Hello,

We rent out conference and teaching equipment and want to add a telepresence robot: a screen, cameras and voice on a wheeled base, driven over the network by someone far away, with its own charging dock. We would take 2,000 a year at a middle price. Our customers are not gentle. Units get driven into walls, shoved aside and hauled up steps, and go out again the next day.

It should drive at 0.4 m/s and run 2 hours on a 12 V supply, drawing 48 W at most with the call running. The remote driver parks it without help, up to 10 mm off to either side, and it is ready again within 6 hours. It meets carpet, ramps of 1 in 12 and door strips 5 mm high, indoors at 10 to 35 °C. Switched off, it must stand on a 10 degree slope without tipping, whichever way it faces, and our staff must be able to wheel it by hand.

Please keep it under 1.5 m tall, with the camera at 1.15 m or higher and a picture at least 200 mm wide. The driver must see faces and also the floor at the robot's foot. The base may be 350 mm wide and 500 mm long, and the dock 550 by 550 mm without its lead. One person carries the robot up a few steps, so 20 kg at most, and the place where it is gripped must hold three times its weight. Our staff should change a worn battery in 15 minutes.

The dock runs on 100 to 240 V and takes our standard C13 mains leads. Everything must pass IEC 62368-1.

We understand that you have the usual machine shop, welding and assembly, and buy in castings, forgings, extrusions, pressings, plastic and rubber mouldings, sheet and tube work, printed parts, coatings and electronics.

Regards

## Design

**What a rental week does to it**

I budget 18.3 kg: head 1.5, neck 3.6, chassis, covers, boards and leads 4.6, battery 4.4, drives 3.9, castors 0.3. That is 180 N, so the grip must hold 539 N. Driven into a wall at 0.4 m/s, the robot brings ½ × 18.3 × 0.4² = 1.5 J. The ramp asks 180 × 0.083 = 15 N. The hard part is the shape: a screen 1.2 m up on a base narrow enough to pass between chairs.

**Keeping a tall thing upright**

A two-wheeled balancer would be shortest, but it falls when switched off. Driven wheels amidships with castors at both ends can be left hanging on a door strip. I put two driven wheels in front and two castors 258 mm behind, 170 mm apart. Turning the wheels against each other turns the robot on the spot, so the head needs no joint.

I estimate the centre of mass 78 mm behind the axle and 255 mm high. The robot then tips forward at atan(78/255) = 17 degrees. The neck rises plumb from the nose, then leans back 6.7 degrees from a knee at 300 mm. A plumb neck would bring the mass about 15 mm forward and leave 14 degrees. The lean also brings the top of the hand slot within 20 mm of the centre of mass, fore and aft, so the robot hangs nearly upright.

The battery is a sealed lead-acid block, 12 V 15 Ah, low between wheels and castors. A 1 kg lithium pack would save 3.4 kg, but the forward margin would fall to about 12 degrees, and the pack costs more and is harder to ship.

**Wheels that can be pushed**

With 152 mm wheels, 0.4 m/s is 50 rpm. Allowing 0.5 N m a wheel for carpet, the ramp needs 0.5 + 14.9 × 0.076 / 2 = 1.07 N m. A 5 mm strip needs about 65 N × 27 mm = 1.8 N m a wheel for a moment.

A small gearmotor would do this. But at 60:1, a push at 1 m/s spins its rotor at 7,500 rpm, and it drags and whines. I choose direct-drive hub motors, 1.5 N m rated and 4 N m peak. The bought stator sits on a fixed C45 axle. A steel ring with the magnets turns round it between two die-cast aluminium covers on 6001 bearings. The outer cover is also the wheel disc, with the rubber tyre moulded on.

The axle is 12 mm, bored 6.5 mm for its leads, with flats 10 mm apart. Five times the wheel's load, 325 N at 44 mm from the clamp, gives 14,300 / 133 = 108 MPa at the flats. A milled aluminium block clamps each axle to the chassis.

**One folded strip under everything**

The chassis is 4 mm steel with six bends: a front flange, a shelf for axles and neck, a well for battery and drive board, a deck for the castors and two lugs at the tail. Two welded 3 mm cheeks close the well's ends and carry the neck's moment back to the castors. At 2,000 a year, laser and brake beat stamping dies.

**A neck 25 mm deep**

A plastic shell of 90 × 25 mm with 2.2 mm walls would bend about 3 mm per newton at its top. So the covers carry no bending. Inside run two steel tubes, 16 × 12 × 2 mm. Alone they give 1,062³ / (3 × 210,000 × 5,120) = 0.37 mm per newton. Webs of 3 mm sheet deepen them up to the hand slot, as far as the cover's flare allows. With the chassis included I estimate 0.25 mm per newton and a sway near 6 Hz.

The hand slot is 52 mm wide and 269 mm high. Its top bears on a steel bar, 12 × 5 mm, welded between the tubes. At 539 N the bar sees about 5,260 / 50 = 105 MPa. Each cover presses on it over about 40 × 3 mm, or 2.2 MPa. The covers are pushed up against the bar before they are screwed, and their foot slides in the base's collar to take up the tolerances.

**Faces and floor**

The head is 274 × 263 mm round a 10.1 inch display. One wide-angle camera looks forward and a second looks down past the neck. Computer, audio board and display hang on a 1.5 mm aluminium carrier bolted to the neck, so the mouldings carry only themselves and light parts such as cameras, speaker and microphones.

**Parking without hands**

Contacts under the floor would collect dirt, and a wireless pad loses power and costs more. The dock has two level bars on an upright housing, and two sprung bronze leaves in the robot's tail press on them with 1.5 N each. The bars carry only a weak probe voltage until they find the robot.

The wheels drop 1 mm into two windows in the 2 mm steel plate. They hold the robot with about 120 × 12.3 / 75 = 20 N, against 3 N from the leaves. The windows are 36 mm wide and take the tread about 12 mm to either side. The front edge is ground to a 10 degree ramp.

A 24 V 75 W supply sits on the plate's upright, which is to lead its heat away, so the housing is drawn without vents. Walls part the mains from the low voltage. Charge voltage follows the battery's temperature.

**Skins**

The volume pays for injection moulds and for one die-casting die for each wheel casting. Base and dock covers are ABS V0 with 2.5 mm walls; neck and head covers are PC-ABS V0. Nose and rear cover meet at the axle, so each leaves its mould without a slide. Edges where core and cavity shut on each other lean 3 or 4 degrees.

**Leads**

Motor leads leave through the hollow axles. Power rises in one neck tube and data in the other, with plugs small enough to pass, so a damaged lead can be replaced. Each job on a board has its own kind of plug.

**Building and mending**

Motors are built first and clamped to the chassis. Neck core, drive board and neck covers follow, then nose, contact block, battery, tray, castors and rear cover, and the head last. To change the battery, staff undo four screws from below, lift the rear cover off, undo two strap screws and pull two tags. The battery's fuse is reached from the tail.

**Check against the brief**

- Speed 0.4 m/s: met as drawn, with 1.5 N m rated against the 0.5 allowed for carpet. On a ramp it must be checked again, as the brakes' coils may leave the motors too little of the 48 W.
- Ramp and door strip: met on paper as drawn, at 1.07 of the rated 1.5 N m a wheel and 1.8 of the peak 4. Going slower does not lessen the current for that torque, so whether a strip can be climbed within 48 W is to be tested. Carpet: to be tested.
- 12 V and 48 W: met on paper up to the motors' rated torque, but with nothing left for the brakes' coils, and a door strip takes more for a moment. The drive board therefore slows the robot wherever the sum would pass 48 W, and caps the motors' current where slowing is not enough: standing still, both at 4 N m would turn 2 × 3.6² × 3.3 = 86 W into heat. Two hours take 8 Ah. At this rate a 12 Ah block gives little more than 8, and less once worn. The 15 Ah block, 0.6 kg heavier in the same case, gives about 10, and 8 when worn to four fifths. At 10 °C it gives about a tenth less, so a worn one falls short and must be changed sooner. To be tested, also with an aged battery.
- Recharge: after two hours' run about 4 hours switched off and 5 with the head running. A block run flat has given 10 Ah, not 8, and takes up to an hour longer, which with the head running is the whole 6 hours. If that is overrun, the head must be off while charging. To be tested.
- Parking 10 mm off: met on paper, with 12. No camera looks aft, so whether the driver can back in that closely is to be tested; if not, the tail needs one.
- Slope of 10 degrees: it does not tip, with 17 forward and 23 sideways on paper. Standing by itself is missed: its free wheels let it roll, or first swing round if it faces across the slope. Both drive wheels need spring-applied brakes with a hand release, strong enough for every heading; their coils count toward the 48 W.
- Wheeled by hand: met, since nothing is geared or braked; later by the brakes' hand release.
- Height 1,344 mm, camera at 1,314 mm, picture about 220 mm wide: met.
- View of faces and floor: met, by two wide-angle cameras: one at 1,314 mm, between seated and standing faces, and one that sees past the nose at 9 degrees from plumb.
- Base 312 × 415 mm with its contacts sprung out, dock about 450 × 464 mm: met as drawn; the rollers may reach 85 mm past the nose at most.
- Mass 18.3 kg: met by the budget, to be weighed; brakes, rollers and wider neck must share the 1.7 kg left. Grip at three times the weight: met on paper as drawn, with 105 MPa in the bar against a yield of 235 and 2.2 on the covers against about 50, and to be worked out again for the new mass and slot.
- Battery change in 15 minutes, and 10 to 35 °C, in the closed dock as in head and motors: to be tested.
- 100 to 240 V and C13 lead: met, by the supply's input range and a C14 inlet. IEC 62368-1: to be tested. Plain PC-ABS would enclose the main switch and the computer without a flame rating, so neck and head are moulded in V0 grades.
- Knocks of 1.5 J against walls: to be tested.
- Voice and driving over the network: speaker, four microphones and Wi-Fi are drawn, but not yet tried.
- Middle price: not costed.

Some weak spots stay open. A push of 180 × 78 / 1,225 = 11 N from behind at screen height tips the robot forward if its wheels are held. Rollers ahead of the wheels must catch it; their reach and their height over ramps and strips are to be worked out. From the side, 180 × 255 × tan 23° / 1,225 = 16 N topples it, wheels held or not. Even the full 350 mm of width would allow no more than 180 × 175 / 1,225 = 26 N, so the head carries a warning not to push there, beside the camera and again on its back. A label stops no shove, so the buyer must be asked whether outriggers may reach past the 350 mm. The picture sways after a stop, so the controller must brake gently. Switched off on a ramp, the robot rolls, and it has no stop button. One on the neck must cut the motors and set the brakes. The slot takes three fingers, not a whole hand. It must be widened for one, with a stronger bar and with tubes that spread toward the top, since the axle clamps and motor leads leave no room at their foot. The lead-acid battery will wear out first, and the rear cover's screws cut their threads in plastic, which limits how often they can be undone: they need threaded inserts.

**Still to be drawn**

The model that follows has none of these changes yet.

- Holding up its release: brakes, rollers, stop button, wider slot, threaded inserts, and outriggers if the buyer agrees.

design.py (build123d, millimetres) builds the pieces and their assembly, and ends with product, the parts list, where each made piece names the folder of its shop programs. Its other words: bodies: what moves as one, the first standing still; joins: how the copies of a body hold; joints: a tree, each at 0 in the pose drawn; loose: taken away before the rest moves; rolls: how it runs on the floor; cables: drawn only; order: each copy with the way it comes from, and how far; show: about six seconds of the product at work; along: threaded on before the wire is fixed; yearly: how many are made in a year; spec: the ratings, loads, sizes and flows of such a product; drives: what moves each axis. Part 1 of 4:

FILE: design.py
"""With two hub-motor wheels, parked on its charging dock. The robot faces -Y; the origin is on the floor under the axle."""

import math
from functools import cache

from build123d import *


HEIGHT = 1344
WALL = 2.5  # of the mouldings
SEAM = 0.3  # between two covers
DRAFT = 1.5
SHUT_OFF = 4  # the lean of an opening's edge, where cavity and core shut on each other
INSIDE_R = WALL / 2  # where two walls meet

# Dock plate and wheels
PLATE_T = 2
MAT_T = 1  # rubber under the plate, so that the dock stays put while the robot climbs on
PLATE_Z = MAT_T + PLATE_T  # the plate's top
WHEEL_D = 152
WHEEL_SINK = 1  # the parked wheels sit so deep in two windows of the plate, which hold the robot with 20 N
TREAD_Z = PLATE_Z - WHEEL_SINK
AXLE_Z = TREAD_Z + WHEEL_D / 2
SPEED = 400  # mm a second

# Base covers
NOSE_HALF = 134
NOSE_R, NOSE_END_R = 93, 80  # the barrel round the axle, in the middle and at the wheels
BELLY_Z, LIP_Z, RIM_Z = 20, 42, 70  # the tray's underside, its rim in front and its rim behind
PAN_Z, BAY_Y = 62, 206  # the tray's underside over the castors, and where that begins
TRAY_DRAFT, TRAY_EDGE_R = 4, 6
HOOD_DRAFT = 1
HOOD_ROWS = [  # y, half width at the rim, shoulder height, crown height, shoulder radius
    (0, 135.5, 158, 171, 3.5),
    (20, 135.5, 155.5, 169.5, 4),
    (40, 135.5, 148.5, 165, 6),
    (60, 134.5, 140, 159, 10),
    (85, 130, 133, 153, 14),
    (115, 122, 130, 147, 16),
    (150, 115, 129, 143, 16),
    (195, 111, 129, 140, 15),
    (240, 109, 129, 138, 14),
    (281, 108, 129, 137, 13),
]
TAIL_R, TAIL_EDGE_R, TAIL_DRAFT = 30, 7, 2
TAIL_Y = HOOD_ROWS[-1][0] + TAIL_R
ARCH_R, ARCH_X = 67, 102  # the openings for the motors
COLLAR_ROWS = [(0, 0, 2), (2.2, 2, 3.2), (4.4, 4.2, 6), (7.4, 6.5, 11), (13, 9, 20)]  # drop under its top, slope to the rear, flare
COLLAR_PLAY, COLLAR_LAP = 0.6, 6  # the neck's covers slide at least so deep in the collar: weld, moulding and chassis stray by 2.3 at worst
BAR_L, BAR_H, BAR_PROUD = 104, 6, 3  # light bar
BAR_Z = LIP_Z + SEAM + BAR_H / 2
BAR_BACK_Y, BAR_SCREW_X, BAR_SCREW_Z, BAR_INSIDE_R = -76, 58, 53, 0.8
NOSE_SCREWS = [(x, z) for z in (92, 112) for x in (-55, 55)]
TOWERS = [(x, 84) for x in (-113, 113)] + [(x, 296) for x in (-63, 63)]  # the rear cover's screws
TOWER_Z, TOWER_HOLES = 110, (25, 25, 21, 21)
TRAY_SCREWS = [(x, 67) for x in (-45, 45)] + [(x, 176) for x in (-81, 81)]
LIP_SCREWS = [(x, -46) for x in (-56, 56)]  # two towers hold the tray's front to the chassis' shelf

# Chassis
CHASSIS_T, CHASSIS_R = 4, 4
CHASSIS_HALF, WELL_HALF, DECK_HALF = 100, 96, 102
AXLE_D, AXLE_FLATS = 12, 10
SHELF_Z = AXLE_Z - AXLE_FLATS / 2
BOW_Y, BOW_TOP, BOW_HALF = -63, 120, 66  # the front flange
WELL_Y0, WELL_Y1, WELL_Z = 38, 197, 30  # inside of the battery well
SHELF_Y, DECK_START = (-28, 28), 209  # the full-width parts
CHEEK_T = 3  # the two plates that close the well's ends and reach under the shelf: they carry the neck's moment back to the castors
WELD_LEG = 3  # of the cheeks' fillets
WELD_X = WELL_HALF - WELD_LEG - 1.5  # the clamps' nuts and the strap's feet stay inside this, clear of the beads
CASTOR_X, CASTOR_Y, CASTOR_H, CASTOR_ROOM = 85, 258, 70, 25
DECK_Z = PLATE_Z + CASTOR_H + CHASSIS_T
DECK_END = 283
LUG_SPAN, LUG_X, LUG_Y, LUG_Z, LUG_TOP = (12, 45), 37, 296, 90, 98  # the two lugs for the contact block
CLAMP_L, CLAMP_W, CLAMP_H, CLAMP_GAP = 36, 44, 16, 0.5  # the gap under the clamp stays open: its screws, at 2.5 N m, grip the flats with 8 kN
CLAMP_PITCH, CLAMP_HOLE, CLAMP_R = (14, 28), 6.6, 3
CLAMP_GROOVE = (AXLE_D + 0.1, AXLE_FLATS - CLAMP_GAP)
CLAMP_X = WELL_HALF - CLAMP_L / 2
CLAMP_SCREWS = [(s * CLAMP_X + i * CLAMP_PITCH[0] / 2, j * CLAMP_PITCH[1] / 2) for s in (1, -1) for i in (-1, 1) for j in (-1, 1)]
AXLE_PIN_D, AXLE_PIN_L, AXLE_PIN_PROUD, AXLE_PIN_HOLE = 4, 5, 1.5, 4.2  # a spring pin in the shelf stands into each axle's lower flat
AXLE_PINS = [(CLAMP_X, 0), (-CLAMP_X, 0)]
FOOT_SCREWS = [(-39, -18), (39, -18), (-14, 17), (14, 17)]
FOOT_PINS = [(0, -18), (0, 4)]
GROMMETS, GROMMET_Z, GROMMET_HOLE = (-35.5, 0, 35.5), 50, 14
HARNESS_WAY = 10  # through grommets and sleeves: it passes a JST XH 2-way or PH 3-way plug, as the rails' bore does
SLEEVE_D, SLEEVE_L = HARNESS_WAY + 1, 12  # it lines the neck foot and the shelf under each rail
BATTERY_L, BATTERY_W, BATTERY_H = 151, 98, 95
BATTERY_Y = WELL_Y1 - 2 - BATTERY_W / 2
BATTERY_POLES = [(62, -24), (62, 24)]
BATTERY_TOP = WELL_Z + BATTERY_H
BATTERY_STOP_D, BATTERY_STOP_X = 7.1, 46
BATTERY_STOPS = [(s * BATTERY_STOP_X, BATTERY_Y - BATTERY_W / 2 - 1 - BATTERY_STOP_D / 2) for s in (-1, 1)]
PAD_L, PAD_T, PAD_SQUEEZE, PAD_X = 50, 6, 2, 48
STRAP_H = BATTERY_H + PAD_T - PAD_SQUEEZE
STRAP_T, STRAP_R, STRAP_W, STRAP_SCREW_X, STRAP_END = 2, 1, 20, 86.5, WELD_X
PCB_T = 1.6
DRIVE_BOARD, DRIVE_BOARD_Y, DRIVE_STANDOFF = (170, 52), 68, 12
DRIVE_HOLES = [(s * x, y) for x, y in ((78, -15), (78, 15), (24, 19)) for s in (-1, 1)]
DRIVE_SCREWS = [(x, DRIVE_BOARD_Y + y) for x, y in DRIVE_HOLES]
DRIVE_BOARD_Z = WELL_Z - CHASSIS_T + DRIVE_STANDOFF
LIGHT_BOARD = (128, 18)
LIGHT_BOARD_Z = 50
DRIVE_SOCKETS = {  # on the board, from its middle
    "dock": (-14, 19), "battery": (-2, 19), "switch": (10, 19), "head power": (35.5, 19), "head data": (-35.5, 19), "light": (45.5, 19),
    "left phases": (55, -19), "right phases": (-55, -19), "left sensors": (59, 19), "right sensors": (-59, 19),
}
LIGHT_SOCKET = (0, 3)

# Contact block in the tail
BLOCK_HALF, BLOCK_TOP = 57, 130
BLOCK_Y = TAIL_Y - 2
LEAF_Z = (105, 124)  # the dock's bars lie at the same heights
LEAF_T, LEAF_W, LEAF_R, LEAF_RISE, LEAF_FALL = 0.5, 7, 2, 13, 45  # the arm rises to the nose, and the tail falls from it, at these angles
LEAF_SCREW_X, LEAF_TAB_X, LEAF_TAB_L = -46.5, -52, 9  # the solder tab goes through the block, and keeps the leaf from turning
LEAF_FREE = 7  # the arm is bent so many degrees further than it sits: it presses with 1.5 N
LEAF_STOP, LEAF_TIP_X = 2.5, 15.5  # pushed in further, the tail lands on the block after so much, at 320 MPa; and where the tail ends
GUARD_H, GUARD_T, GUARD_X = 8, 1.3, (-50, -16, 17)  # the wall round each leaf: where it starts, is full height, and ends
BRIDGE_X, BRIDGE_T = 12, 1.4  # from here on it is roofed over and keeps the tail in: off the dock the nose comes out by 3 only
BUFFERS = [(-19, 88), (19, 88)]  # they meet the dock 1 mm further on; parked 5 degrees skew, the leaves keep 2 mm of their stroke
FUSE_AT = (0, 88)

# Hub motor, along its axis from the chassis' edge outward
AXLE_END, AXLE_BORE, CENTRE_D = -36, 6.5, (8, 3)
BEARING_D, BEARING_W = 28, 8  # 6001-2RS C3
BEARING_Z = (7, 37)
CLIP_T, CLIP_GROOVE = 1, (11.5, 1.1)  # DIN 471 12 x 1: it holds the inner bearing to its shoulder
WAVE_H = 0.8  # the outer bearing floats on a wave washer, 1.4 high when free, which presses with 25 N
SHOULDER_D, SEAT_D, SEAT_FIT, SEAT_Z = 17, 15, 0.035, 25  # s6 for the stator
LEAD_SLOT = (7, 15.8, 24.2)  # width, from, to
KEY_W, KEY_L, KEY_Z, KEY_DEPTH = 4, 8, 31, 2.5
FLAT_RUNOUT = 4
STATOR_R, STACK_Z, SLOTS, POLES = 50.5, (18, 34), 27, 30
RING_R0, RING_R1, RING_Z = 54, 61, (9, 39)
MAGNET_T, MAGNET_Z = 3, (16, 36)
BOLT_R, BOLTS = 57.5, 6
WEB_T, SPIGOT_L, HUB_R, RELIEF_R = 3, 2.5, 17.5, 11
SPIGOT_R = RING_R0 - 0.02
GRIP_R, GRIP_H = 47, 4.5  # the motor cover's chucking ring
SENSOR_Z, SENSOR_R, SENSOR_HALF_ANGLE, POST_R, POST_ANGLE = 12, (22.5, 50.6), 62, 27, 48
HALL_R, HALL_POCKET = 49.2, (2.4, 4.8, 5)  # three leaded latches stand in pockets between the stator's teeth, and face the magnets
HALL_ANGLES = [(k + 0.5) * 360 / SLOTS for k in (-3, 0, 3)]  # three slots are two thirds of a pole pair, and one pair more
HOOK_X, HOOK_Y, HOOK_W, HOOK_T, BARB = 26, 8, 7, 1.6, 0.8  # over the stator's spider, clear of the coils
RIM_R, RIM_END = 66, 49
BEAD_R, BEAD_W = 68.5, 2.5  # a flange on the rim, round which the tyre is moulded
ENCODER_R, ENCODER_T, ENCODER_Z, ENCODER_POLES = (32, 38), 1, 8.4, 80  # in a groove of the motor cover, facing its two latches
SENSOR_LEAD = (27, 0)  # the row of holes that the sensor cable is soldered in

# Tyre and cap, along the same axis
TYRE_Z, TYRE_SHOULDER_R = (36.5, 51), 9.5
CAP_TOP, CAP_T = 56, 2
CAP_NOTCH = (4, 6)  # takes a screwdriver, to prise the cap off
CAP_R = RIM_R - 0.5
CAP_FLAT = 0.5  # on the edge at the gate, so that its vestige stays clear of the tyre

# Neck
NECK_HALF, NECK_DEPTH, NECK_EDGE_R, NECK_WALL = 45, 12.5, 5.5, 2.2  # depth: from the parting to each face
NECK_Z0, NECK_Z1 = 175, 1100  # under NECK_Z0 it runs straight on into the collar
COLLAR_Z = NECK_Z0 - SEAM
NECK_Y, KNEE_Z, KNEE_R, LEAN = 10, 300, 800, 6.7  # it rises plumb, and leans back from the knee
NECK_FLARE = {-1: (4.5, 250), 1: (29.5, 700)}  # front and back: how much deeper at the foot, and where that ends
SLOT_HALF, SLOT_Z, SLOT_R = 26, (757, 1026), 5
PANEL_HALF, PANEL_Z, PANEL_T, PANEL_R = 32.5, (246, 737), 1.5, 6
PANEL_FACE = 0.1 - NECK_DEPTH
RAIL_W, RAIL_D, RAIL_WALL, RAIL_R, RAIL_X, RAIL_TOP = 12, 16, 2, 3, 35.5, 1140
FOOT_T, FOOT_HALF, FOOT_Y = 5, 48, (-28, 30)
STEEL_T, STEEL_R = 3, 3  # webs, ties and head bracket
NECK_WEB_X = RAIL_X - RAIL_W / 2 - STEEL_T  # the webs' inner faces
NECK_WEB_ROWS = [(175, 36, 60), (290, 22, 400), (450, 12.5, 1200), (590, 8.5, 1200), (740, 8, 3)]  # height, depth behind the centre line, corner radius
TIE_Z, TIE_H = (290, 435, 580, 725), 20
TIE_SLOT = (8, 4.2)  # the covers are pushed up against the bar and then screwed: the slots let them lie 2.5 higher or lower
LIFT_W, LIFT_T = 12, 5  # the steel bar on which the hand slot's top bears
LIFT_Z = SLOT_Z[1] + NECK_WALL + 0.5  # the top of the lands that touch it
TONGUE_T, TONGUE_H, TONGUE_PLAY = 1, 2.8, 0.15  # along both seams
SWITCH_Y, SWITCH_Z, SWITCH_WELL = 41, 203, (30, 24)  # the main switch is sunk in the back of the neck's foot
RAIL_PLAY = 0.35  # between the welded rails and the ribs round them
NECK_RIB_Z = (240, 360, 505, 650, 800, 890, 980, 1060)
RIB_ROOT_R = 0.6  # in the back half, whose ribs and bosses are deep
NECK_TOP_SCREWS = [(-14, 1092), (14, 1092)]

# Head, seen from behind: x across, y up from its underside, z in from its face
HEAD_W, HEAD_H, HEAD_R, HEAD_Y = 274, 263, 22, 34
HEAD_Z = TREAD_Z + HEIGHT - HEAD_H
BEZEL_D, BEZEL_EDGE_R = 7, 3
HEAD_BACK = (18, 22, 42, 60, 88)  # straight side, radius, slope, radius, whole depth
SCREEN_W, SCREEN_H, SCREEN_Y = 220, 140, 144
GLASS_ROOM = 1.2  # between the display's glass and the bezel, for heat and tolerance
SCREEN_OPENING = (SCREEN_W + 2 * GLASS_ROOM, SCREEN_H + 2 * GLASS_ROOM)
STRIP_H, STRIP_RIM, STRIP_T = 58, 3.5, 1
CAMERA_Y, WINDOW_D, WINDOW_T = 233, 22, 1.5
CAMERA_SEAT, CAMERA_PITCH, GASKET_T = 19, 31, 1.5
DISPLAY_SIZE, DISPLAY_Z, DISPLAY_HOLES = (232, 153), (3.5, 9.5), (200, 130)
CARRIER_T, CARRIER_R, CARRIER_Z = 1.5, 1.5, 14
CARRIER_BACK = CARRIER_Z + CARRIER_T
CARRIER_HALF, CARRIER_Y, TONGUE_X, TAB_Y = 130, (60, 217), (-52, 115), 9
CARRIER_SCREWS = [(x, y) for y in (86, 204) for x in (-124, 124)]
SHELL_SCREWS = [(s * x, y) for x, y in ((123, 18), (125, 145), (120, 245)) for s in (-1, 1)]
SHELL_SEAT = 17
NOTCH_LEAN = 3  # of the sides of the opening for the neck
MOUNT_SCREWS = [(x, y) for y in (34, 94) for x in (-20, 20)]
BRACKET_Y = (26, 102)
CHIN_Y, CHIN_CAMERA_Z, CHIN_SCREW_X, LAMP_Z = 0.8, 34, 33, 49
PORT_X, PORT_Z, PORT_PITCH = 95, 29, 28
SPEAKER_AT, SPEAKER_Z, SPEAKER_PITCH, SPEAKER_SHEET = (-88, 31), 11, 33, 0.8
DUCT_R = (18.5, 20.5)  # in front of the speaker
MIC_X, MIC_Y, MIC_Z, MIC_BOARD, MIC_SCREW_X = (-42, -14, 14, 42), 47, 8, (116, 16), 28
STANDOFF_L = 8
BOARD_Z = CARRIER_Z + STANDOFF_L
COMPUTER_AT, COMPUTER_W, COMPUTER_HOLES = (-42, 156), 102, (92, 92)
USB_X, USB_Z, VIDEO_X, VIDEO_Z, COMPUTER_POWER = (-32, 14, 32), (5.3, 13.8), -9, 3.8, (44, -24)  # the computer's sockets, from its middle and underside
VIDEO_SOCKET, BACKLIGHT_SOCKET = (28, 6, 2.5), (8, 6, 3.2)  # eDP 30-way, which also feeds the panel, and 4-way at 1.25 pitch
PANEL_VIDEO_X, PANEL_BACKLIGHT_X = 76, 55  # where they lie on the display's back
AUDIO_AT, AUDIO_BOARD, AUDIO_HOLES = (60, 150), (80, 76), (70, 66)
AUDIO_SOCKETS = {  # on the board, from its middle
    "power": (-22, -31), "data": (-5, -31), "backlight": (8, -31), "microphones": (23, -31),
    "lamp": (-33, -18), "speaker": (-33, -6), "computer power": (-32, 7), "usb": (-32, 21),
}
SINK_W, SINK_L, SINK_H, SINK_BASE, SINK_SCREW_X, SINK_Z, FAN_PITCH = 62, 44, 13, 3, 27, 5, 32
ANTENNAS = [(-70, 242), (70, 242)]
LABEL_SIZE, LABEL_T, LABEL_X, LABEL_Y = (80, 16), 0.2, 65, 50  # the warning not to push at the head: beside the camera, and on the back under the vents

# Dock, seen from behind like the head: y up from the plate
DOCK_Y, DOCK_W, DOCK_H, DOCK_R, DOCK_FOOT_R = 320, 342, 164, 24, 8
DOCK_FRONT_D = 8
DOCK_BACK = (22, 12, 50, 14, 49)  # as for the head's back
PLATE_FRONT_Y, PLATE_CORNER, PLATE_CORNER_R = -92, (230, -40), 42
PLATE_LAND, PLATE_BEVEL = 0.5, 10  # the front edge is ground to a ramp of so many degrees
PLATE_BREAK = 0.4  # the other edges that lie open are broken
WHEEL_WINDOW_X, WHEEL_WINDOW_W = 140, 36
WHEEL_WINDOW_L = round(2 * math.sqrt(WHEEL_SINK * (WHEEL_D - WHEEL_SINK)), 1)
DOCK_Z = PLATE_Z + SEAM
UPRIGHT_Z, UPRIGHT_HALF, UPRIGHT_H = 12, 130, 96
DOCK_SCREWS = [(x, y) for y in (24, 84) for x in (-116, 116)]
STRIP_L, STRIP_W, STRIP_THICK, STRIP_PROUD, STUD_PITCH = 145, 8, 1.5, 0.8, 120  # contact bars
STRIP_Y = [z - DOCK_Z for z in LEAF_Z]
CHARGER_AT, CHARGER_FIX, INLET_AT, EARTH_AT = (45, 58), (74, 62), (-72, 45), (-32, 24)
DOCK_SEAT = UPRIGHT_Z + PLATE_T
INLET_WINDOW = 40  # in the upright: room for the inlet's leads
BARRIER_T, BARRIER_X, BARRIER_Y = 1.2, (-100, 45), 84.5  # the wall between mains and low voltage
CHARGE_BOARD, CHARGE_HOLES, CHARGE_AT, CHARGE_Z = (140, 30), (130, 20), (22, 143), 11
CHARGE_SOCKETS = {"supply": (53, -6), "bars": (-54, -8)}  # on the board, from its middle

MIN = (Align.CENTER, Align.CENTER, Align.MIN)
MAX = (Align.CENTER, Align.CENTER, Align.MAX)
UP, DOWN, AFT, FORE = (0, 0, 1), (0, 0, -1), (0, 1, 0), (0, -1, 0)


def tan(degrees):
    return math.tan(math.radians(degrees))


def polar(r, degrees):
    return r * math.cos(math.radians(degrees)), r * math.sin(math.radians(degrees))


def grid(pitch, centre=(0, 0)):
    return [(centre[0] + i * pitch[0] / 2, centre[1] + j * pitch[1] / 2) for j in (-1, 1) for i in (-1, 1)]


def across(y):
    """The plane at y on which sketches are drawn in x and z. It faces forward."""
    return Plane((0, y, 0), (1, 0, 0), FORE)


def outline(corners, plane=Plane.XY):
    """A closed wire through corners (x, y) or (x, y, radius)."""
    marks = []
    for before, corner, after in zip(corners[-1:] + corners[:-1], corners, corners[1:] + corners[:1]):
        p, r = Vector(*corner[:2]), corner[2] if len(corner) > 2 else 0
        a, b = (Vector(*before[:2]) - p).normalized(), (Vector(*after[:2]) - p).normalized()
        half = math.acos(a.dot(b)) / 2
        marks.append([p + a * r / math.tan(half), p + (a + b).normalized() * (r / math.sin(half) - r), p + b * r / math.tan(half)] if r else [p])
    edges = []
    for mark, following in zip(marks, marks[1:] + marks[:1]):
        edges += [Edge.make_three_point_arc(*mark)] if len(mark) == 3 else []
        edges += [Edge.make_line(mark[-1], following[0])] if (mark[-1] - following[0]).length > 1e-6 else []
    return plane * Wire(edges)


def oblong(half, y0, y1, r, plane=Plane.XY, top_r=None):
    return outline([(half, y0, r), (half, y1, top_r or r), (-half, y1, top_r or r), (-half, y0, r)], plane)


def bent(path, t, r, plane=Plane.XY):
    """The section of a sheet of thickness t that follows path on its left side, bent with inside radius r."""
    points = [Vector(*p) for p in path]
    ways = [(b - a).normalized() for a, b in zip(points, points[1:])]
    near, far = [], []
    for p, a, b in zip(points, ways[:1] + ways, ways + ways[-1:]):
        turn = a.cross(b).Z
        q = p + Vector(-a.Y - b.Y, a.X + b.X) * (t / (1 + a.dot(b)))
        near.append((p.X, p.Y, r + t * (turn > 0) if abs(turn) > 1e-6 else 0))
        far.append((q.X, q.Y, r + t * (turn < 0) if abs(turn) > 1e-6 else 0))
    return Face(outline(near + far[::-1], plane))


def box(x, y, z):
    """A block between two values of x, y and z."""
    return Solid.make_box(x[1] - x[0], y[1] - y[0], z[1] - z[0], Plane((x[0], y[0], z[0])))


def pin(at, way, d, length, draft=0.0):
    """A round boss or hole that starts at diameter d and widens along way by draft."""
    plane = Plane(at, z_dir=way)
    return Solid.make_cone(d / 2, d / 2 + length * tan(draft), length, plane) if draft else Solid.make_cylinder(d / 2, length, plane)


def pad(plane, w, h, length, draft, r=0.0):
    """An oblong rib, pad or pocket that starts at w x h on plane and widens along its normal by draft."""
    ends = [(0, 0), (length, length * tan(draft))]
    return Solid.make_loft([oblong(w / 2 + g, -h / 2 - g, h / 2 + g, r and r + g, plane.offset(z)) for z, g in ends], ruled=True)


def turned(corners):
    """The solid that corners (r, z) or (r, z, radius) give when turned about Z."""
    return Solid.revolve(Face(outline(corners, Plane.XZ)), 360, Axis.Z)


# ---------------------------------------------------------------- outer bodies, each at a depth under the skin


@cache
def barrel(inset):
    """The nose's barrel round the axle, run out past both wheels."""
    half = 1.4 * NOSE_HALF
    mid = NOSE_R - inset
    end = mid - (NOSE_R - NOSE_END_R) * 1.4**2
    corners = [Vector(x, r, AXLE_Z) for x, r in ((half, end), (half, 0), (-half, 0), (-half, end))]
    crown = Edge.make_bezier(corners[-1], (0, 2 * mid - end, AXLE_Z), corners[0])
    side = Face(Wire([crown, *(Edge.make_line(a, b) for a, b in zip(corners, corners[1:]))]))
    return Solid.revolve(side, 360, Axis((0, 0, AXLE_Z), (1, 0, 0)))


def hood_row(y):
    """The rear cover's sizes at y, on curves through HOOD_ROWS."""
    rows = HOOD_ROWS
    y = min(max(y, rows[0][0]), rows[-1][0])
    rates = [[(v - u) / (b[0] - a[0]) for u, v in zip(a, b)] for a, b in zip(rows, rows[1:])]
    slopes = [[0] * 5, *([2 * p * q / (p + q) if p * q > 0 else 0 for p, q in zip(a, b)] for a, b in zip(rates, rates[1:])), [0] * 5]
    k = max(i for i in range(len(rows) - 1) if rows[i][0] <= y)
    h = rows[k + 1][0] - rows[k][0]
    t = (y - rows[k][0]) / h
    return [(1 + 2 * t) * (1 - t) ** 2 * a + t * (1 - t) ** 2 * h * p + t * t * (3 - 2 * t) * b + t * t * (t - 1) * h * q for a, b, p, q in zip(rows[k], rows[k + 1], slopes[k], slopes[k + 1])][1:]


def hood_section(y, half, shoulder, crown, r, foot, lean, draft=HOOD_DRAFT):
    """Drafted sides, rounded shoulders and a crowned top; lean tips the section forward."""
    side = lambda z: half - (z - RIM_Z) * tan(draft)
    big = (side(shoulder) ** 2 + (crown - shoulder) ** 2) / (2 * (crown - shoulder))
    x, z = 0, shoulder - r
    for _ in range(8):
        x = side(z) - r / math.cos(math.radians(draft))
        z = crown - big + math.sqrt((big - r) ** 2 - x * x)
    end = 90 - math.degrees(math.asin(x / (big - r)))
    right = [(side(foot), foot), *((x + u, z + v) for u, v in (polar(r, a) for a in (draft, (draft + end) / 2, end)))]
    p = [Vector(u, y - (v - RIM_Z) * tan(lean), v) for u, v in right + [(0, crown)] + [(-u, v) for u, v in right[::-1]]]
    arcs = [Edge.make_three_point_arc(*p[k : k + 3]) for k in (1, 3, 5)]
    return Wire([Edge.make_line(p[0], p[1]), *arcs, Edge.make_line(p[7], p[8]), Edge.make_line(p[8], p[0])])


@cache
def hood(inset):
    """The rear cover from the nose's seam to the tail. Under the skin it runs out at the front and below."""
    corner_y, steps = HOOD_ROWS[-1][0], 26
    start = -4 if inset else SEAM / 2
    stations = [(start + (corner_y - start) * (1.3 * k / steps - 0.3 * (k / steps) ** 2), 0) for k in range(steps + 1)]
    stations += [(corner_y + polar(TAIL_R - inset, a)[1], a) for a in (14, 27, 39, 50, 60, 69, 77, 84)]
    sections = []
    for y, angle in stations:
        half, shoulder, crown, r = hood_row(y)
        edge = TAIL_EDGE_R - inset
        drop = inset + edge - math.sqrt(edge**2 - max(y - TAIL_Y + TAIL_EDGE_R, 0) ** 2 * 0.9)
        half += polar(TAIL_R - inset, angle)[0] - TAIL_R
        sections.append(hood_section(y, half, shoulder - drop + inset * 0.15, crown - drop, r - inset, RIM_Z - inset, TAIL_DRAFT * (max(y, 0) / TAIL_Y) ** 3))
    return Solid.make_loft(sections)


def neck_y(z):
    """The neck's centre line."""
    tangent = KNEE_R * tan(LEAN / 2)
    rise = z - KNEE_Z + tangent
    if rise > KNEE_R * math.sin(math.radians(LEAN)):
        return NECK_Y + (z - KNEE_Z) * tan(LEAN)
    return NECK_Y + KNEE_R - math.sqrt(KNEE_R**2 - max(rise, 0) ** 2)


def neck_depth(z, side):
    """From the centre line to the front (-1) or the back (1)."""
    extra, end = NECK_FLARE[side]
    return NECK_DEPTH + extra * (max(end - z, 0) / (end - NECK_Z0)) ** 2.5


@cache
def collar(inset):
    """The blend from the base's top up round the neck's foot. Under the skin it runs out at the top, as the opening that the neck slides in."""
    ahead, behind = (neck_depth(NECK_Z0, s) for s in (-1, 1))
    sections = []
    for drop, slope, flare in COLLAR_ROWS:
        sink = inset * (0.7 if drop > 3 else -1 if not drop else 0)
        plane = Plane((0, NECK_Y - ahead, COLLAR_Z - drop - sink), (1, 0, 0), (0, tan(slope), 1))
        grow, stretch = flare - inset * min((flare - COLLAR_PLAY) / WALL, 1), 1 / math.cos(math.radians(slope))
        half, r = NECK_HALF + grow, NECK_EDGE_R + grow
        right = [(half - (ahead + grow) * tan(DRAFT), -grow, r), (half, ahead * stretch), (half - (behind + grow) * tan(DRAFT), (ahead + behind + grow) * stretch, r)]
        sections.append(outline(right + [(-c[0], *c[1:]) for c in right[::-1]], plane))
    return Solid.make_loft(sections, ruled=bool(inset))


def arch(side, way, grow=0.0):
    """Room for a motor: round over the axle (way 1) or under it (way -1), and open the other way."""
    r = ARCH_R + grow
    y, z = polar(r, 3)
    p = [Vector(side * (ARCH_X - grow), u, AXLE_Z + way * v) for u, v in ((y, z), (0, r), (-y, z), (-y - 120 * tan(3), z - 120), (y + 120 * tan(3), z - 120))]
    return Solid.extrude(Face(Wire([Edge.make_three_point_arc(*p[:3]), *(Edge.make_line(p[k], p[(k + 1) % 5]) for k in (2, 3, 4))])), (side * 120, 0, 0))


def tray_plan(z, inset):
    """The tray's outline at height z: the rear cover's rim, drawn in by the draft."""
    corner_y, corner_x = HOOD_ROWS[-1][0], HOOD_ROWS[-1][1] - TAIL_R
    inset += (RIM_Z - z) * tan(TRAY_DRAFT)
    r, edges = TAIL_R - inset, []
    for s in (1, -1):
        ys = [-110 + (corner_y + 110) * k / 20 for k in range(21)]
        edges.append(Edge.make_spline([Vector(s * (hood_row(y)[0] - inset), y, z) for y in ys], tangents=[AFT, AFT], parameters=ys, scale=False))
        edges.append(Edge.make_three_point_arc(*((s * (corner_x + u), corner_y + v, z) for u, v in (polar(r, a) for a in (0, 45, 90)))))
    front = Edge.make_line(edges[2] @ 0, edges[0] @ 0)
    return Wire([front, edges[0], edges[1], Edge.make_line(edges[1] @ 1, edges[3] @ 1), edges[3], edges[2]])


@cache
def tub(inset):
    """The tray's outer body: the barrel's underside in front, a deep well, and a shallow pan over the castors."""
    bevel = TRAY_EDGE_R - inset * 0.6
    floor = BELLY_Z + inset
    with BuildPart() as body:
        add(Solid.make_loft([tray_plan(floor, inset + bevel), tray_plan(floor + bevel, inset), tray_plan(RIM_Z - SEAM + inset, inset)], ruled=True))
        add(box((-150, 150), (-130, -10), (0, 100)) - barrel(inset), mode=Mode.SUBTRACT)
        y, z = BAY_Y - inset, PAN_Z + inset
        bay = outline([(y - z * tan(2), 0), (340, 0), (340, z), (y, z, 3 + inset)], Plane.YZ.offset(-150))
        add(Solid.extrude(Face(bay), (300, 0, 0)), mode=Mode.SUBTRACT)
    return body.part


def neck_line(offset, z0, z1):
    """Corners (y, z) of a line that runs offset behind the neck's centre line."""
    shift = offset / math.cos(math.radians(LEAN))
    return [(NECK_Y + offset, z0), (NECK_Y + offset, KNEE_Z - offset * tan(LEAN / 2), KNEE_R - offset), (neck_y(z1) + shift, z1)]


def neck_band(front, back, half, z0=NECK_Z0 - 60, z1=NECK_Z1 + 60):
    """A slab that follows the neck, between two offsets from its centre line."""
    return Solid.extrude(Face(outline(neck_line(front, z0, z1) + neck_line(back, z0, z1)[::-1], Plane.YZ.offset(-half))), (2 * half, 0, 0))


def panel_seat(inset):
    """The recess for the neck's panel."""
    grow = 0.2 + inset
    frame = Solid.extrude(Face(oblong(PANEL_HALF + grow, PANEL_Z[0] - grow, PANEL_Z[1] + grow, PANEL_R + grow, across(-40))), (0, 140, 0))
    return neck_band(PANEL_FACE - 10, PANEL_FACE + PANEL_T + inset, NECK_HALF) & frame


def neck_plane(z):
    """Square to the neck's centre line at height z, with y toward the back."""
    return Plane((0, neck_y(z), z), (1, 0, 0), (0, neck_y(z + 0.5) - neck_y(z - 0.5), 1))


def neck_section(z, side, inset):
    depth, half, root = neck_depth(z, side) - inset, NECK_HALF - inset, SEAM / 6 - inset
    top, r = half - depth * tan(DRAFT), NECK_EDGE_R - inset
    return outline([(half, side * root), (top, side * depth, r), (-top, side * depth, r), (-half, side * root)], neck_plane(z))


def past_foot(side):
    """The room under a half's foot. Its edge leans, and lies deepest in the collar at the seam."""
    outer = (0, NECK_Y + side * neck_depth(NECK_Z0, side), NECK_Z0 - COLLAR_LAP)
    return pad(Plane(outer, (1, 0, 0), (0, side * tan(SHUT_OFF), -1)), 200, 200, 60, 0)


@cache
def neck(side, inset):
    """The front (-1) or back (1) half of the neck. Under the skin it runs out at the top and past the parting."""
    z0, z1, count = NECK_Z0, max(NECK_FLARE[side][1], KNEE_Z + 50), 10
    slant, middle = 1 / math.cos(math.radians(LEAN)), neck_plane(sum(SLOT_Z) / 2)
    normal, long = middle.y_dir * side, (SLOT_Z[1] - SLOT_Z[0]) / 2 * slant
    mouths = [(Plane(middle.origin + Vector(0, side * d, 0), (1, 0, 0), normal), inset + d * tan(DRAFT)) for d in (-4, NECK_DEPTH + 2)]
    with BuildPart() as body:
        extrude(Face(neck_section(z1, side, inset)), amount=(NECK_Z1 - z1) * slant + 2 * inset, dir=middle.z_dir)
        add(Solid.make_loft([oblong(SLOT_HALF + g, -long - g, long + g, SLOT_R + g, plane) for plane, g in mouths], ruled=True), mode=Mode.SUBTRACT)  # the hand slot
        fillet(body.faces().sort_by(Axis((0, 0, 0), normal))[-1].inner_wires()[0].edges(), NECK_EDGE_R - inset)
        add(Solid.make_loft([neck_section(z0 + (z1 - z0) * (0.5 * k / count + 0.5 * (k / count) ** 2), side, inset) for k in range(count + 1)]))
        extrude(Face(neck_section(z0, side, inset)), amount=2 * COLLAR_LAP, dir=DOWN)  # the foot, inside the collar
        add(past_foot(side), mode=Mode.SUBTRACT)
        if side < 0:
            add(panel_seat(inset), mode=Mode.SUBTRACT)
    return body.part


@cache
def back(width, height, top_r, foot_r, start, shape, inset):
    """The bulging back of the head or the dock: sides and top sweep in, the underside stays flat."""
    straight, first_r, slope, last_r, depth = shape
    sin = lambda a: math.sin(math.radians(a))
    middle = (depth - start - straight - first_r * (sin(slope) - sin(DRAFT)) - last_r * (sin(72) - sin(slope))) / sin(90 - slope)
    runs = [(straight, 0), (first_r * math.radians(slope - DRAFT), slope - DRAFT), (middle, 0), (last_r * math.radians(72 - slope), 72 - slope)]
    heading = lambda s: DRAFT + sum(turn * min(max((s - sum(r[0] for r in runs[:k])) / length, 0), 1) for k, (length, turn) in enumerate(runs))
    step = sum(length for length, _ in runs) / 360
    sections, z, drawn = [], start, 0
    for k in range(361):
        if k % 20 == 0:
            u, v = polar(inset, heading(k * step))
            level = z - v - (k == 0) * inset
            growth = drawn * 0.2 - inset
            sections.append(oblong(width / 2 - drawn - u, (level - start) * tan(DRAFT) + inset, height - drawn - u, foot_r + growth, Plane.XY.offset(level), top_r + growth))
        u, v = polar(step, heading((k + 0.5) * step))
        z, drawn = z + u, drawn + v
    return Solid.make_loft(sections)


def head_back(inset):
    return back(HEAD_W, HEAD_H, HEAD_R, HEAD_R, BEZEL_D + 0.1, HEAD_BACK, inset)


def dock_back(inset):
    return back(DOCK_W, DOCK_H, DOCK_R, DOCK_FOOT_R, DOCK_FRONT_D + 0.1, DOCK_BACK, inset)


@cache
def front(width, height, top_r, foot_r, depth, inset, thicker=0.0):
    """The shallow front of the head or the dock, with a rounded edge. thicker: what its face has more than its rim."""
    rim = inset - inset * tan(DRAFT)
    with BuildPart() as body:
        with BuildSketch(Plane.XY.offset(depth + inset)):
            add(Face(oblong(width / 2 - rim, rim, height - rim, foot_r - rim, top_r=top_r - rim)))
        extrude(amount=thicker - depth, taper=DRAFT)
        fillet(body.edges().group_by(Axis.Z)[0], max(BEZEL_EDGE_R - inset, INSIDE_R))
    return body.part


def head_front(inset, thicker=0.0):
    return front(HEAD_W, HEAD_H, HEAD_R, HEAD_R, BEZEL_D, inset, thicker)


def dock_front(inset):
    return front(DOCK_W, DOCK_H, DOCK_R, DOCK_FOOT_R, DOCK_FRONT_D, inset)


def plate_outline(inset=0.0):
    """The dock plate's floor part: sides that flare toward a bowed front edge."""
    x, y, rear = PLATE_CORNER[0] - inset, PLATE_CORNER[1] + inset, DOCK_W / 2 - inset
    end = DOCK_Y + DOCK_FRONT_D - 2 - inset
    with BuildSketch() as sketch:
        with BuildLine():
            ThreePointArc((-x, y), (0, PLATE_FRONT_Y + inset), (x, y))
            Polyline((x, y), *([] if inset else [(rear, DOCK_Y + 2)]), (rear, end), (-rear, end), *([] if inset else [(-rear, DOCK_Y + 2)]), (-x, y))
        make_face()
        fillet(sketch.vertices().group_by(Axis.Y)[0], PLATE_CORNER_R - inset)
        fillet(sketch.vertices().group_by(Axis.Y)[-1], 2)
    return sketch.sketch


HEAD = Plane((0, HEAD_Y, HEAD_Z), (-1, 0, 0), AFT).location
DOCK = Plane((0, DOCK_Y, DOCK_Z), (-1, 0, 0), AFT).location
WHEELS = [Plane((s * CHASSIS_HALF, 0, AXLE_Z), (0, 1, 0), (s, 0, 0)).location for s in (1, -1)]  # left, right


# ---------------------------------------------------------------- base


def make_nose_cover():
    with BuildPart() as cover:
        add([barrel(0), collar(0)])
        with BuildPart(mode=Mode.SUBTRACT):
            add([barrel(WALL), collar(WALL)])
            add([pin((x, BOW_Y - CHASSIS_T, z), FORE, 7, 50, 0.6) for x, z in NOSE_SCREWS], mode=Mode.SUBTRACT)  # bosses
            add([pin((x, BAR_BACK_Y - 2, BAR_SCREW_Z), FORE, 5, 20, 1) for x in (-BAR_SCREW_X, BAR_SCREW_X)], mode=Mode.SUBTRACT)
        add(box((-NOSE_HALF, NOSE_HALF), (-120, -SEAM / 2), (LIP_Z + SEAM, 200)), mode=Mode.INTERSECT)
        add([pin((x, BOW_Y - CHASSIS_T, z), FORE, 2.9, 30, -0.5) & barrel(WALL - 0.5) for x, z in NOSE_SCREWS], mode=Mode.SUBTRACT)
        add([pin((x, BAR_BACK_Y - 2, BAR_SCREW_Z), FORE, 1.75, 6.6) for x in (-BAR_SCREW_X, BAR_SCREW_X)], mode=Mode.SUBTRACT)
        with BuildSketch(across(-70)):  # notch for the light bar
            add(Face(oblong(BAR_L / 2 + 0.3, LIP_Z - 6, BAR_Z + BAR_H / 2 + 0.2, 2)))
        extrude(amount=30, mode=Mode.SUBTRACT)
    return cover.part


def lamp_room(grow=0.0):
    """The pocket behind the light bar's face, with rounded corners."""
    with BuildPart() as room:
        add(pad(Plane((0, BAR_BACK_Y, BAR_Z), (1, 0, 0), FORE), BAR_L - 8 + 2 * grow, BAR_H - 2.8 + 2 * grow, 16, -0.6, BAR_INSIDE_R + 0.6 + grow))
        add(barrel(2 - BAR_PROUD - grow), mode=Mode.INTERSECT)
        fillet(room.faces().sort_by(Axis.Y)[0].edges(), BAR_INSIDE_R)
    return room.part


def make_light_bar():
    with BuildPart() as bar:
        with BuildSketch(across(BAR_BACK_Y)):
            with Locations((0, BAR_Z)):
                RectangleRounded(BAR_L, BAR_H, 2)
        extrude(amount=18, taper=0.6)
        add(barrel(-BAR_PROUD), mode=Mode.INTERSECT)
        with BuildSketch(across(BAR_BACK_Y)):  # ears
            for s in (-1, 1):
                add(Face(outline([(s * (BAR_L / 2 - 3), BAR_Z - 2), (s * (BAR_SCREW_X + 4), BAR_Z - 2, 2), (s * (BAR_SCREW_X + 4), BAR_SCREW_Z + 4, 2), (s * (BAR_SCREW_X - 4), BAR_SCREW_Z + 4, 2), (s * (BAR_L / 2 - 3), BAR_Z + 2)][::s])))
            with Locations((-BAR_SCREW_X, BAR_SCREW_Z), (BAR_SCREW_X, BAR_SCREW_Z)):
                Circle(1.3, mode=Mode.SUBTRACT)
        extrude(amount=2)
        add(lamp_room(), mode=Mode.SUBTRACT)
    return bar.part


def block_notch(grow=0.0):
    """Where the contact block closes the tail."""
    half = BLOCK_HALF + grow
    foot = half + (BLOCK_TOP - RIM_Z + 10) * tan(SHUT_OFF)
    return Solid.extrude(Face(outline([(foot, RIM_Z - 10), (half, BLOCK_TOP + grow, 3), (-half, BLOCK_TOP + grow, 3), (-foot, RIM_Z - 10)], across(TAIL_Y - 10))), (0, 70, 0))


def make_rear_cover():
    with BuildPart() as cover:
        add([hood(0), collar(0) & box((-80, 80), (SEAM / 2, 100), (100, 200))])
        with BuildPart(mode=Mode.SUBTRACT):
            add([hood(WALL), collar(WALL)])
            add([pin((x, y, TOWER_Z), UP, 7, 45, 0.6) for x, y in TOWERS], mode=Mode.SUBTRACT)  # bosses
        add([pin((x, y, TOWER_Z), UP, 2.9, depth, -0.5) for (x, y), depth in zip(TOWERS, TOWER_HOLES)], mode=Mode.SUBTRACT)
        add([arch(1, 1), arch(-1, 1), block_notch()], mode=Mode.SUBTRACT)
    return cover.part


TRAY_SEATS = [(x, y, WELL_Z - CHASSIS_T) for x, y in TRAY_SCREWS] + [(x, y, SHELF_Z - CHASSIS_T) for x, y in LIP_SCREWS]  # where the tray bears on the chassis


def tray_wells(inset):
    """The screws' wells in the tray, at a depth under their skin."""
    seats = [(x, y, TOWER_Z, 8) for x, y in TOWERS] + [(*seat, 9) for seat in TRAY_SEATS]
    return [pin((x, y, z - WALL + inset), DOWN, d + 2 * inset * 0.8, z - WALL + inset, 1) for x, y, z, d in seats]


def tray_openings(grow=0.0):
    """The front above the lip and the motors' arches."""
    return [box((-200, 200), (-200, 0), (LIP_Z - grow, 200)), arch(1, -1, grow), arch(-1, -1, grow)]


def castor_holes(grow=0.0):
    return [pin((s * CASTOR_X, CASTOR_Y, RIM_Z + 1), DOWN, 2 * (CASTOR_ROOM + grow), 14, SHUT_OFF) for s in (-1, 1)]


def make_tray():
    with BuildPart() as tray:
        add(tub(0))
        with BuildPart(mode=Mode.SUBTRACT) as room:
            add(tub(WALL))
            fillet(room.edges() - room.faces().sort_by(Axis.Z)[-1].edges(), INSIDE_R)
        add(tray_openings() + castor_holes(), mode=Mode.SUBTRACT)
        with BuildPart():  # screw towers
            add(tray_wells(WALL))
            add(tub(WALL / 2) + box((-140, 140), (60, 305), (RIM_Z, 150)), mode=Mode.INTERSECT)
        add(tray_wells(0), mode=Mode.SUBTRACT)
        add([pin((x, y, TOWER_Z), DOWN, 4, 3) for x, y in TOWERS] + [pin(seat, DOWN, 4.5, 3) for seat in TRAY_SEATS], mode=Mode.SUBTRACT)
    return tray.part


RAIL_PLACES = [(RAIL_X, NECK_Y), (-RAIL_X, NECK_Y)]


def make_chassis():
    lug_y = LUG_Y - CHASSIS_T
    path = [(lug_y, LUG_TOP), (lug_y, DECK_Z), (WELL_Y1, DECK_Z), (WELL_Y1, WELL_Z), (WELL_Y0, WELL_Z), (WELL_Y0, SHELF_Z), (BOW_Y, SHELF_Z), (BOW_Y, BOW_TOP)]
    right = [(BOW_HALF, BOW_Y - 10), (BOW_HALF, SHELF_Y[0], 4), (CHASSIS_HALF, SHELF_Y[0], 4), (CHASSIS_HALF, SHELF_Y[1], 2), (WELL_HALF, SHELF_Y[1], 2), (WELL_HALF, DECK_START, 2)]
    right += [(DECK_HALF, DECK_START, 4), (DECK_HALF, DECK_END, 12), (LUG_SPAN[1], DECK_END, 2), (LUG_SPAN[1], 310), (LUG_SPAN[0], 310), (LUG_SPAN[0], DECK_END, 2)]
    with BuildPart() as chassis:
        extrude(bent(path, CHASSIS_T, CHASSIS_R, Plane.YZ), amount=DECK_HALF, both=True)
        with BuildSketch():
            add(Face(outline(right + [(-c[0], *c[1:]) for c in right[::-1]])))
        extrude(amount=150, mode=Mode.INTERSECT)
        for places, d in (
            (CLAMP_SCREWS + FOOT_SCREWS, 8.7),  # clinch nuts M6
            (FOOT_PINS, 5.2),
            (AXLE_PINS, AXLE_PIN_D),
            (RAIL_PLACES, SLEEVE_D + 1),
            (BATTERY_STOPS, BATTERY_STOP_D),  # standoffs M4
            (DRIVE_SCREWS, 4.2),  # standoffs M3
            (TRAY_SCREWS + LIP_SCREWS, 5.4),  # clinch nuts M4
            ([(-STRAP_SCREW_X, BATTERY_Y), (STRAP_SCREW_X, BATTERY_Y)], 6.4),  # clinch nuts M5
            ([(-CASTOR_X, CASTOR_Y), (CASTOR_X, CASTOR_Y)], 10.5),
        ):
            with Locations(*places):
                Cylinder(d / 2, 200, mode=Mode.SUBTRACT)
        add([pin((x, BOW_Y, z), FORE, 4, CHASSIS_T) for x, z in NOSE_SCREWS], mode=Mode.SUBTRACT)
        add([pin((x, WELL_Y0, GROMMET_Z), FORE, GROMMET_HOLE, CHASSIS_T) for x in GROMMETS], mode=Mode.SUBTRACT)
        add([pin((x, LUG_Y, LUG_Z), FORE, 4, CHASSIS_T) for x in (-LUG_X, LUG_X)], mode=Mode.SUBTRACT)
    return chassis.part


def make_chassis_cheek():
    with BuildPart() as cheek:
        with BuildSketch():
            y1, z0, z1, r = WELL_Y1 + CHASSIS_T, WELL_Z - CHASSIS_T, SHELF_Z - CHASSIS_T, CHASSIS_R + CHASSIS_T
            add(Face(outline([(SHELF_Y[0], z1), (SHELF_Y[0], z1 - r, r), (WELL_Y0 - r, z0, r), (y1, z0, r), (y1, z1, CHASSIS_R)])))
        extrude(amount=CHEEK_T)
    return cheek.part


def make_axle_clamp():
    with BuildPart() as clamp:
        with BuildSketch():
            RectangleRounded(CLAMP_L, CLAMP_W, CLAMP_R)
            with GridLocations(*CLAMP_PITCH, 2, 2):
                Circle(CLAMP_HOLE / 2, mode=Mode.SUBTRACT)
        extrude(amount=CLAMP_H)
        Box(CLAMP_L, *CLAMP_GROOVE, align=MIN, mode=Mode.SUBTRACT)
    return clamp.part


def make_battery_pad():
    with BuildPart() as foam:
        with BuildSketch():
            RectangleRounded(PAD_L, STRAP_W, 5)
        extrude(amount=PAD_T)
    return foam.part


def make_battery_strap():
    half = BATTERY_L / 2 + 0.8
    with BuildPart() as strap:
        extrude(bent([(-STRAP_END, 0), (-half, 0), (-half, STRAP_H), (half, STRAP_H), (half, 0), (STRAP_END, 0)], STRAP_T, STRAP_R, Plane.XZ), amount=STRAP_W / 2, both=True)
        with Locations((-STRAP_SCREW_X, 0), (STRAP_SCREW_X, 0)):
            Cylinder(2.75, 10, mode=Mode.SUBTRACT)
    return strap.part

def leaf_guard(z):
    """A wall above, below and beyond a leaf, which takes the knocks, and a bridge over its tail."""
    start, full, end = GUARD_X
    at, long, wide = (start + end) / 2 - 5, end - start + 10, LEAF_W + 0.8
    with BuildPart() as guard:
        add(pad(Plane((at, BLOCK_Y + GUARD_H, z), (1, 0, 0), FORE), long + 2 * GUARD_T, wide + 2 * GUARD_T + 0.3, GUARD_H, 1, 1 + GUARD_T))
        add(pad(Plane((at - (end - BRIDGE_X) / 2, BLOCK_Y, z), (1, 0, 0), AFT), long - end + BRIDGE_X, wide, GUARD_H, 1, 1), mode=Mode.SUBTRACT)
        with BuildSketch():
            Polygon((start, BLOCK_Y), (end + 5, BLOCK_Y), (end + 5, BLOCK_Y + GUARD_H), (full, BLOCK_Y + GUARD_H), (start + 1, BLOCK_Y + 3), align=None)
        extrude(amount=2 * BLOCK_TOP, mode=Mode.INTERSECT)
    return guard.part


def tail_window(z):
    """The room under a bridge, open to the back of the block."""
    start, end = BRIDGE_X - 1.5, GUARD_X[2] - 0.2
    return pad(Plane(((start + end) / 2, BLOCK_Y + GUARD_H - BRIDGE_T, z), (1, 0, 0), FORE), end - start, LEAF_W + 0.6, GUARD_H + WALL, SHUT_OFF, 0.5)


def make_contact_block():
    inside = BLOCK_Y - WALL
    guards = [leaf_guard(z) for z in LEAF_Z]
    with BuildPart() as block:
        add(block_notch(-0.25) & box((-70, 70), (inside, BLOCK_Y), (RIM_Z, 150)))
        add([pin((x, LUG_Y, LUG_Z), AFT, 7, inside - LUG_Y, 1) for x in (-LUG_X, LUG_X)])
        add([pad(Plane((x, LUG_Y, z + 1), (1, 0, 0), AFT), 1.6, 12, inside - LUG_Y, 1) for x, z in BUFFERS])  # they pass a knock on to the lugs
        add(guards + [pin((LEAF_SCREW_X, inside - 4, z), AFT, 5.2, 4, 1) for z in LEAF_Z])
        add([pin((LEAF_SCREW_X, BLOCK_Y, z), FORE, 1.8, WALL + 4) for z in LEAF_Z] + [tail_window(z) for z in LEAF_Z], mode=Mode.SUBTRACT)
        add([pin((x, LUG_Y, LUG_Z), AFT, 2.9, 11.2, -0.6) for x in (-LUG_X, LUG_X)], mode=Mode.SUBTRACT)
        with BuildSketch(across(BLOCK_Y)):
            with Locations(*[(LEAF_TAB_X + LEAF_R + LEAF_T + 0.2, z) for z in LEAF_Z]):  # long enough for the tab to swing in
                Rectangle(LEAF_R + LEAF_T + 1.5, LEAF_W + 0.3, align=(Align.MAX, Align.CENTER))
            with Locations(FUSE_AT):
                Circle(6.1)
        extrude(amount=WALL, mode=Mode.SUBTRACT)
    return block.part


def make_contact_leaf():
    """From the block's face: a flat tail, the nose, a long arm, the foot and its solder tab."""
    r = LEAF_R + LEAF_T
    x, y = polar(r / math.cos(math.radians(LEAF_FALL + LEAF_RISE) / 2), 90 - (LEAF_FALL - LEAF_RISE) / 2)
    y += DOCK_Y - STRIP_PROUD - BLOCK_Y - r
    tail = LEAF_STOP + LEAF_T
    path = [(LEAF_TIP_X, tail), (x + (y - tail) / tan(LEAF_FALL), tail), (x, y), (x - (y - LEAF_T) / tan(LEAF_RISE), LEAF_T), (LEAF_TAB_X, LEAF_T), (LEAF_TAB_X, -LEAF_TAB_L)]
    with BuildPart() as leaf:
        extrude(bent(path, LEAF_T, LEAF_R), amount=LEAF_W / 2, both=True)
        add(pin((LEAF_SCREW_X, 0, 0), AFT, 2.4, LEAF_T), mode=Mode.SUBTRACT)
    return leaf.part


def board(size, holes, d):
    """A bare circuit board."""
    with BuildPart() as pcb:
        with BuildSketch():
            RectangleRounded(*size, 2)
            with Locations(*holes):
                Circle(d / 2, mode=Mode.SUBTRACT)
        extrude(amount=PCB_T)
    return pcb.part


LIGHT_HOLES = [(x, BAR_SCREW_Z - LIGHT_BOARD_Z) for x in (-BAR_SCREW_X, BAR_SCREW_X)]
MIC_HOLES = [(-MIC_SCREW_X, 0), (MIC_SCREW_X, 0)]
SENSOR_HOLES = [polar(POST_R, -POST_ANGLE), polar(POST_R, POST_ANGLE)]


def make_drive_board():
    return board(DRIVE_BOARD, DRIVE_HOLES, 3.2)


def make_light_board():
    return board(LIGHT_BOARD, LIGHT_HOLES, 2.5)


def make_audio_board():
    return board(AUDIO_BOARD, grid(AUDIO_HOLES), 3.2)


def make_charge_board():
    return board(CHARGE_BOARD, grid(CHARGE_HOLES), 3.2)


def make_microphone_board():
    return board(MIC_BOARD, MIC_HOLES, 2.5)


def make_sensor_board():
    with BuildPart() as pcb:
        with BuildSketch():
            Circle(SENSOR_R[1])
            Circle(SENSOR_R[0], mode=Mode.SUBTRACT)
            Polygon((0, 0), polar(150, -SENSOR_HALF_ANGLE), polar(150, SENSOR_HALF_ANGLE), align=None, mode=Mode.INTERSECT)
            with Locations(*SENSOR_HOLES):
                Circle(1.1, mode=Mode.SUBTRACT)
        extrude(amount=PCB_T)
    return pcb.part


# ---------------------------------------------------------------- hub motor

JOURNAL_D = AXLE_D - 0.01  # g6: the standing inner rings slide on
BORE_R = (BEARING_D - 0.02) / 2  # N7: the turning outer rings are pressed in, before the wheel meets its axle
AXLE_TIP = BEARING_Z[1] + BEARING_W
SHOULDER_Z, SEAT_END = BEARING_Z[0] + BEARING_W, BEARING_Z[1] - WAVE_H
AXLE_PIN_Z = CLAMP_X - CHASSIS_HALF
BOLT_HOLES = [polar(BOLT_R, 30 + k * 360 / BOLTS) for k in range(BOLTS)]


def axle_profile(stock=0.0):
    """From the inner end to the tip; stock is left on the seats for grinding."""
    journal, seat, collar_r = JOURNAL_D / 2 + stock, (SEAT_D + SEAT_FIT) / 2 + stock, SHOULDER_D / 2
    lead = 0.5 + stock
    corners = [(journal - lead, AXLE_END), (journal, AXLE_END + lead), (journal, SHOULDER_Z), (collar_r - 0.3, SHOULDER_Z), (collar_r, SHOULDER_Z + 0.3), (collar_r, SEAT_Z), (seat, SEAT_Z)]
    return corners + [(seat, SEAT_END - lead), (seat - lead, SEAT_END), (journal, SEAT_END), (journal, AXLE_TIP - lead), (journal - lead, AXLE_TIP)]


def make_axle():
    width, z0, z1 = LEAD_SLOT
    with BuildPart() as axle:
        add(turned([(0, AXLE_END), *axle_profile(), (0, AXLE_TIP)]))
        add(turned([(0, AXLE_END), (AXLE_BORE / 2, AXLE_END), (AXLE_BORE / 2, z1), (0, z1 + AXLE_BORE / 2 / tan(70))]), mode=Mode.SUBTRACT)  # for the leads
        add([turned([(0, z), (d / 2, z), (0, z + way * d / 2 / tan(30))]) for d, z, way in zip(CENTRE_D, (AXLE_END, AXLE_TIP), (1, -1))], mode=Mode.SUBTRACT)  # centres
        with Locations((0, 0, BEARING_Z[0] - CLIP_GROOVE[1])):
            add(make_sleeve(SHOULDER_D, *CLIP_GROOVE), mode=Mode.SUBTRACT)
        add(pin((0, -AXLE_D, AXLE_PIN_Z), AFT, AXLE_PIN_HOLE, 2 * AXLE_D), mode=Mode.SUBTRACT)  # through both flats, so that it serves on either side
        with BuildSketch(Plane.YZ):  # flats for the clamp
            for s in (-1, 1):
                with Locations((s * (AXLE_FLATS / 2 + 10), AXLE_END)):
                    RectangleRounded(20, 2 * (FLAT_RUNOUT - AXLE_END), FLAT_RUNOUT)
        extrude(amount=AXLE_D, both=True, mode=Mode.SUBTRACT)
        with BuildSketch(Plane.YZ):  # the leads come out here
            with Locations((0, (z0 + z1) / 2)):
                SlotOverall(z1 - z0, width, rotation=90)
        extrude(amount=SHOULDER_D, mode=Mode.SUBTRACT)
        with BuildSketch(Plane.YZ.offset(SEAT_D / 2 - KEY_DEPTH)):  # keyway, DIN 6885
            with Locations((0, KEY_Z)):
                SlotOverall(KEY_L, KEY_W, rotation=90)
        extrude(amount=KEY_W, mode=Mode.SUBTRACT)
    return axle.part


RING_TAP = (7, 9.5)  # depth of the thread and of the drill


def make_rotor_ring():
    z0, z1 = RING_Z
    with BuildPart() as ring:
        add(turned([(RING_R0 + 0.5, z0), (RING_R1 - 0.5, z0), (RING_R1, z0 + 0.5), (RING_R1, z1 - 0.5), (RING_R1 - 0.5, z1), (RING_R0 + 0.5, z1), (RING_R0, z1 - 0.5), (RING_R0, z0 + 0.5)]))
        add([pin((x, y, z), way, d, depth) for x, y in BOLT_HOLES for z, way in ((z0, UP), (z1, DOWN)) for d, depth in zip((3, 2.5), RING_TAP)], mode=Mode.SUBTRACT)
    return ring.part


def ribs(count, r0, r1, z, high):
    """Radial ribs of a casting, standing on z."""
    way = math.copysign(1, high)
    return [pad(Plane((*polar((r0 + r1) / 2, a), z + high), (*polar(1, a), 0), (0, 0, -way)), r1 - r0, 2.4, abs(high) + 0.5, 4) for a in range(0, 360, 360 // count)]


def make_motor_cover(stock=0.0):
    """With stock: as cast."""
    face, floor, lean = RING_Z[0], BEARING_Z[0], stock * 0.7
    outside, nose = face - WEB_T, face + SPIGOT_L + stock
    corners = [(RELIEF_R, floor + stock), (BORE_R - stock - lean, floor + stock, 1.2 * stock)]
    corners += [(BORE_R - stock, SHOULDER_Z + stock)] if stock else [(BORE_R, SHOULDER_Z - 0.5), (BORE_R + 0.5, SHOULDER_Z)]
    corners += [(HUB_R - 0.4, SHOULDER_Z + stock), (HUB_R, face, 1), (ENCODER_R[0] - 0.7, face), (ENCODER_R[0] - 0.45, ENCODER_Z, 0.5)]
    corners += [(ENCODER_R[1] + 0.45, ENCODER_Z, 0.5), (ENCODER_R[1] + 0.7, face), (SPIGOT_R - 3, face, 0.8), (SPIGOT_R - 2.7, nose)]
    corners += [(SPIGOT_R + stock, nose)] if stock else [(SPIGOT_R - 0.4, nose), (SPIGOT_R, nose - 0.4)]
    corners += [(SPIGOT_R + stock + lean, face + stock, 0.4), (RING_R1, face + stock), (RING_R1 - 0.15, outside), (GRIP_R, outside, 0.8), (GRIP_R - 0.2, outside - GRIP_H), (GRIP_R - 2.8, outside - GRIP_H)]
    corners += [(GRIP_R - 3.2, outside, 1), (HUB_R + 1, outside, 1), (HUB_R, floor - WEB_T), (RELIEF_R + 0.3, floor - WEB_T)]
    with BuildPart() as cover:
        add(turned(corners))
        add(ribs(BOLTS, HUB_R - 1, GRIP_R - 1.5, outside, -1.5))
        add([pin((x, y, face + 1), DOWN, 3.4, WEB_T + 1, 2) for x, y in BOLT_HOLES], mode=Mode.SUBTRACT)
    return cover.part


def rim_corners(stock=0.0):
    """The wheel disc's outside, on which the tyre is moulded."""
    face = RING_Z[1]
    return [(BEAD_R, face - stock), (BEAD_R - 0.1, face + BEAD_W, 0.5), (RIM_R, face + BEAD_W, 1.5), (RIM_R - 0.25, RIM_END)]
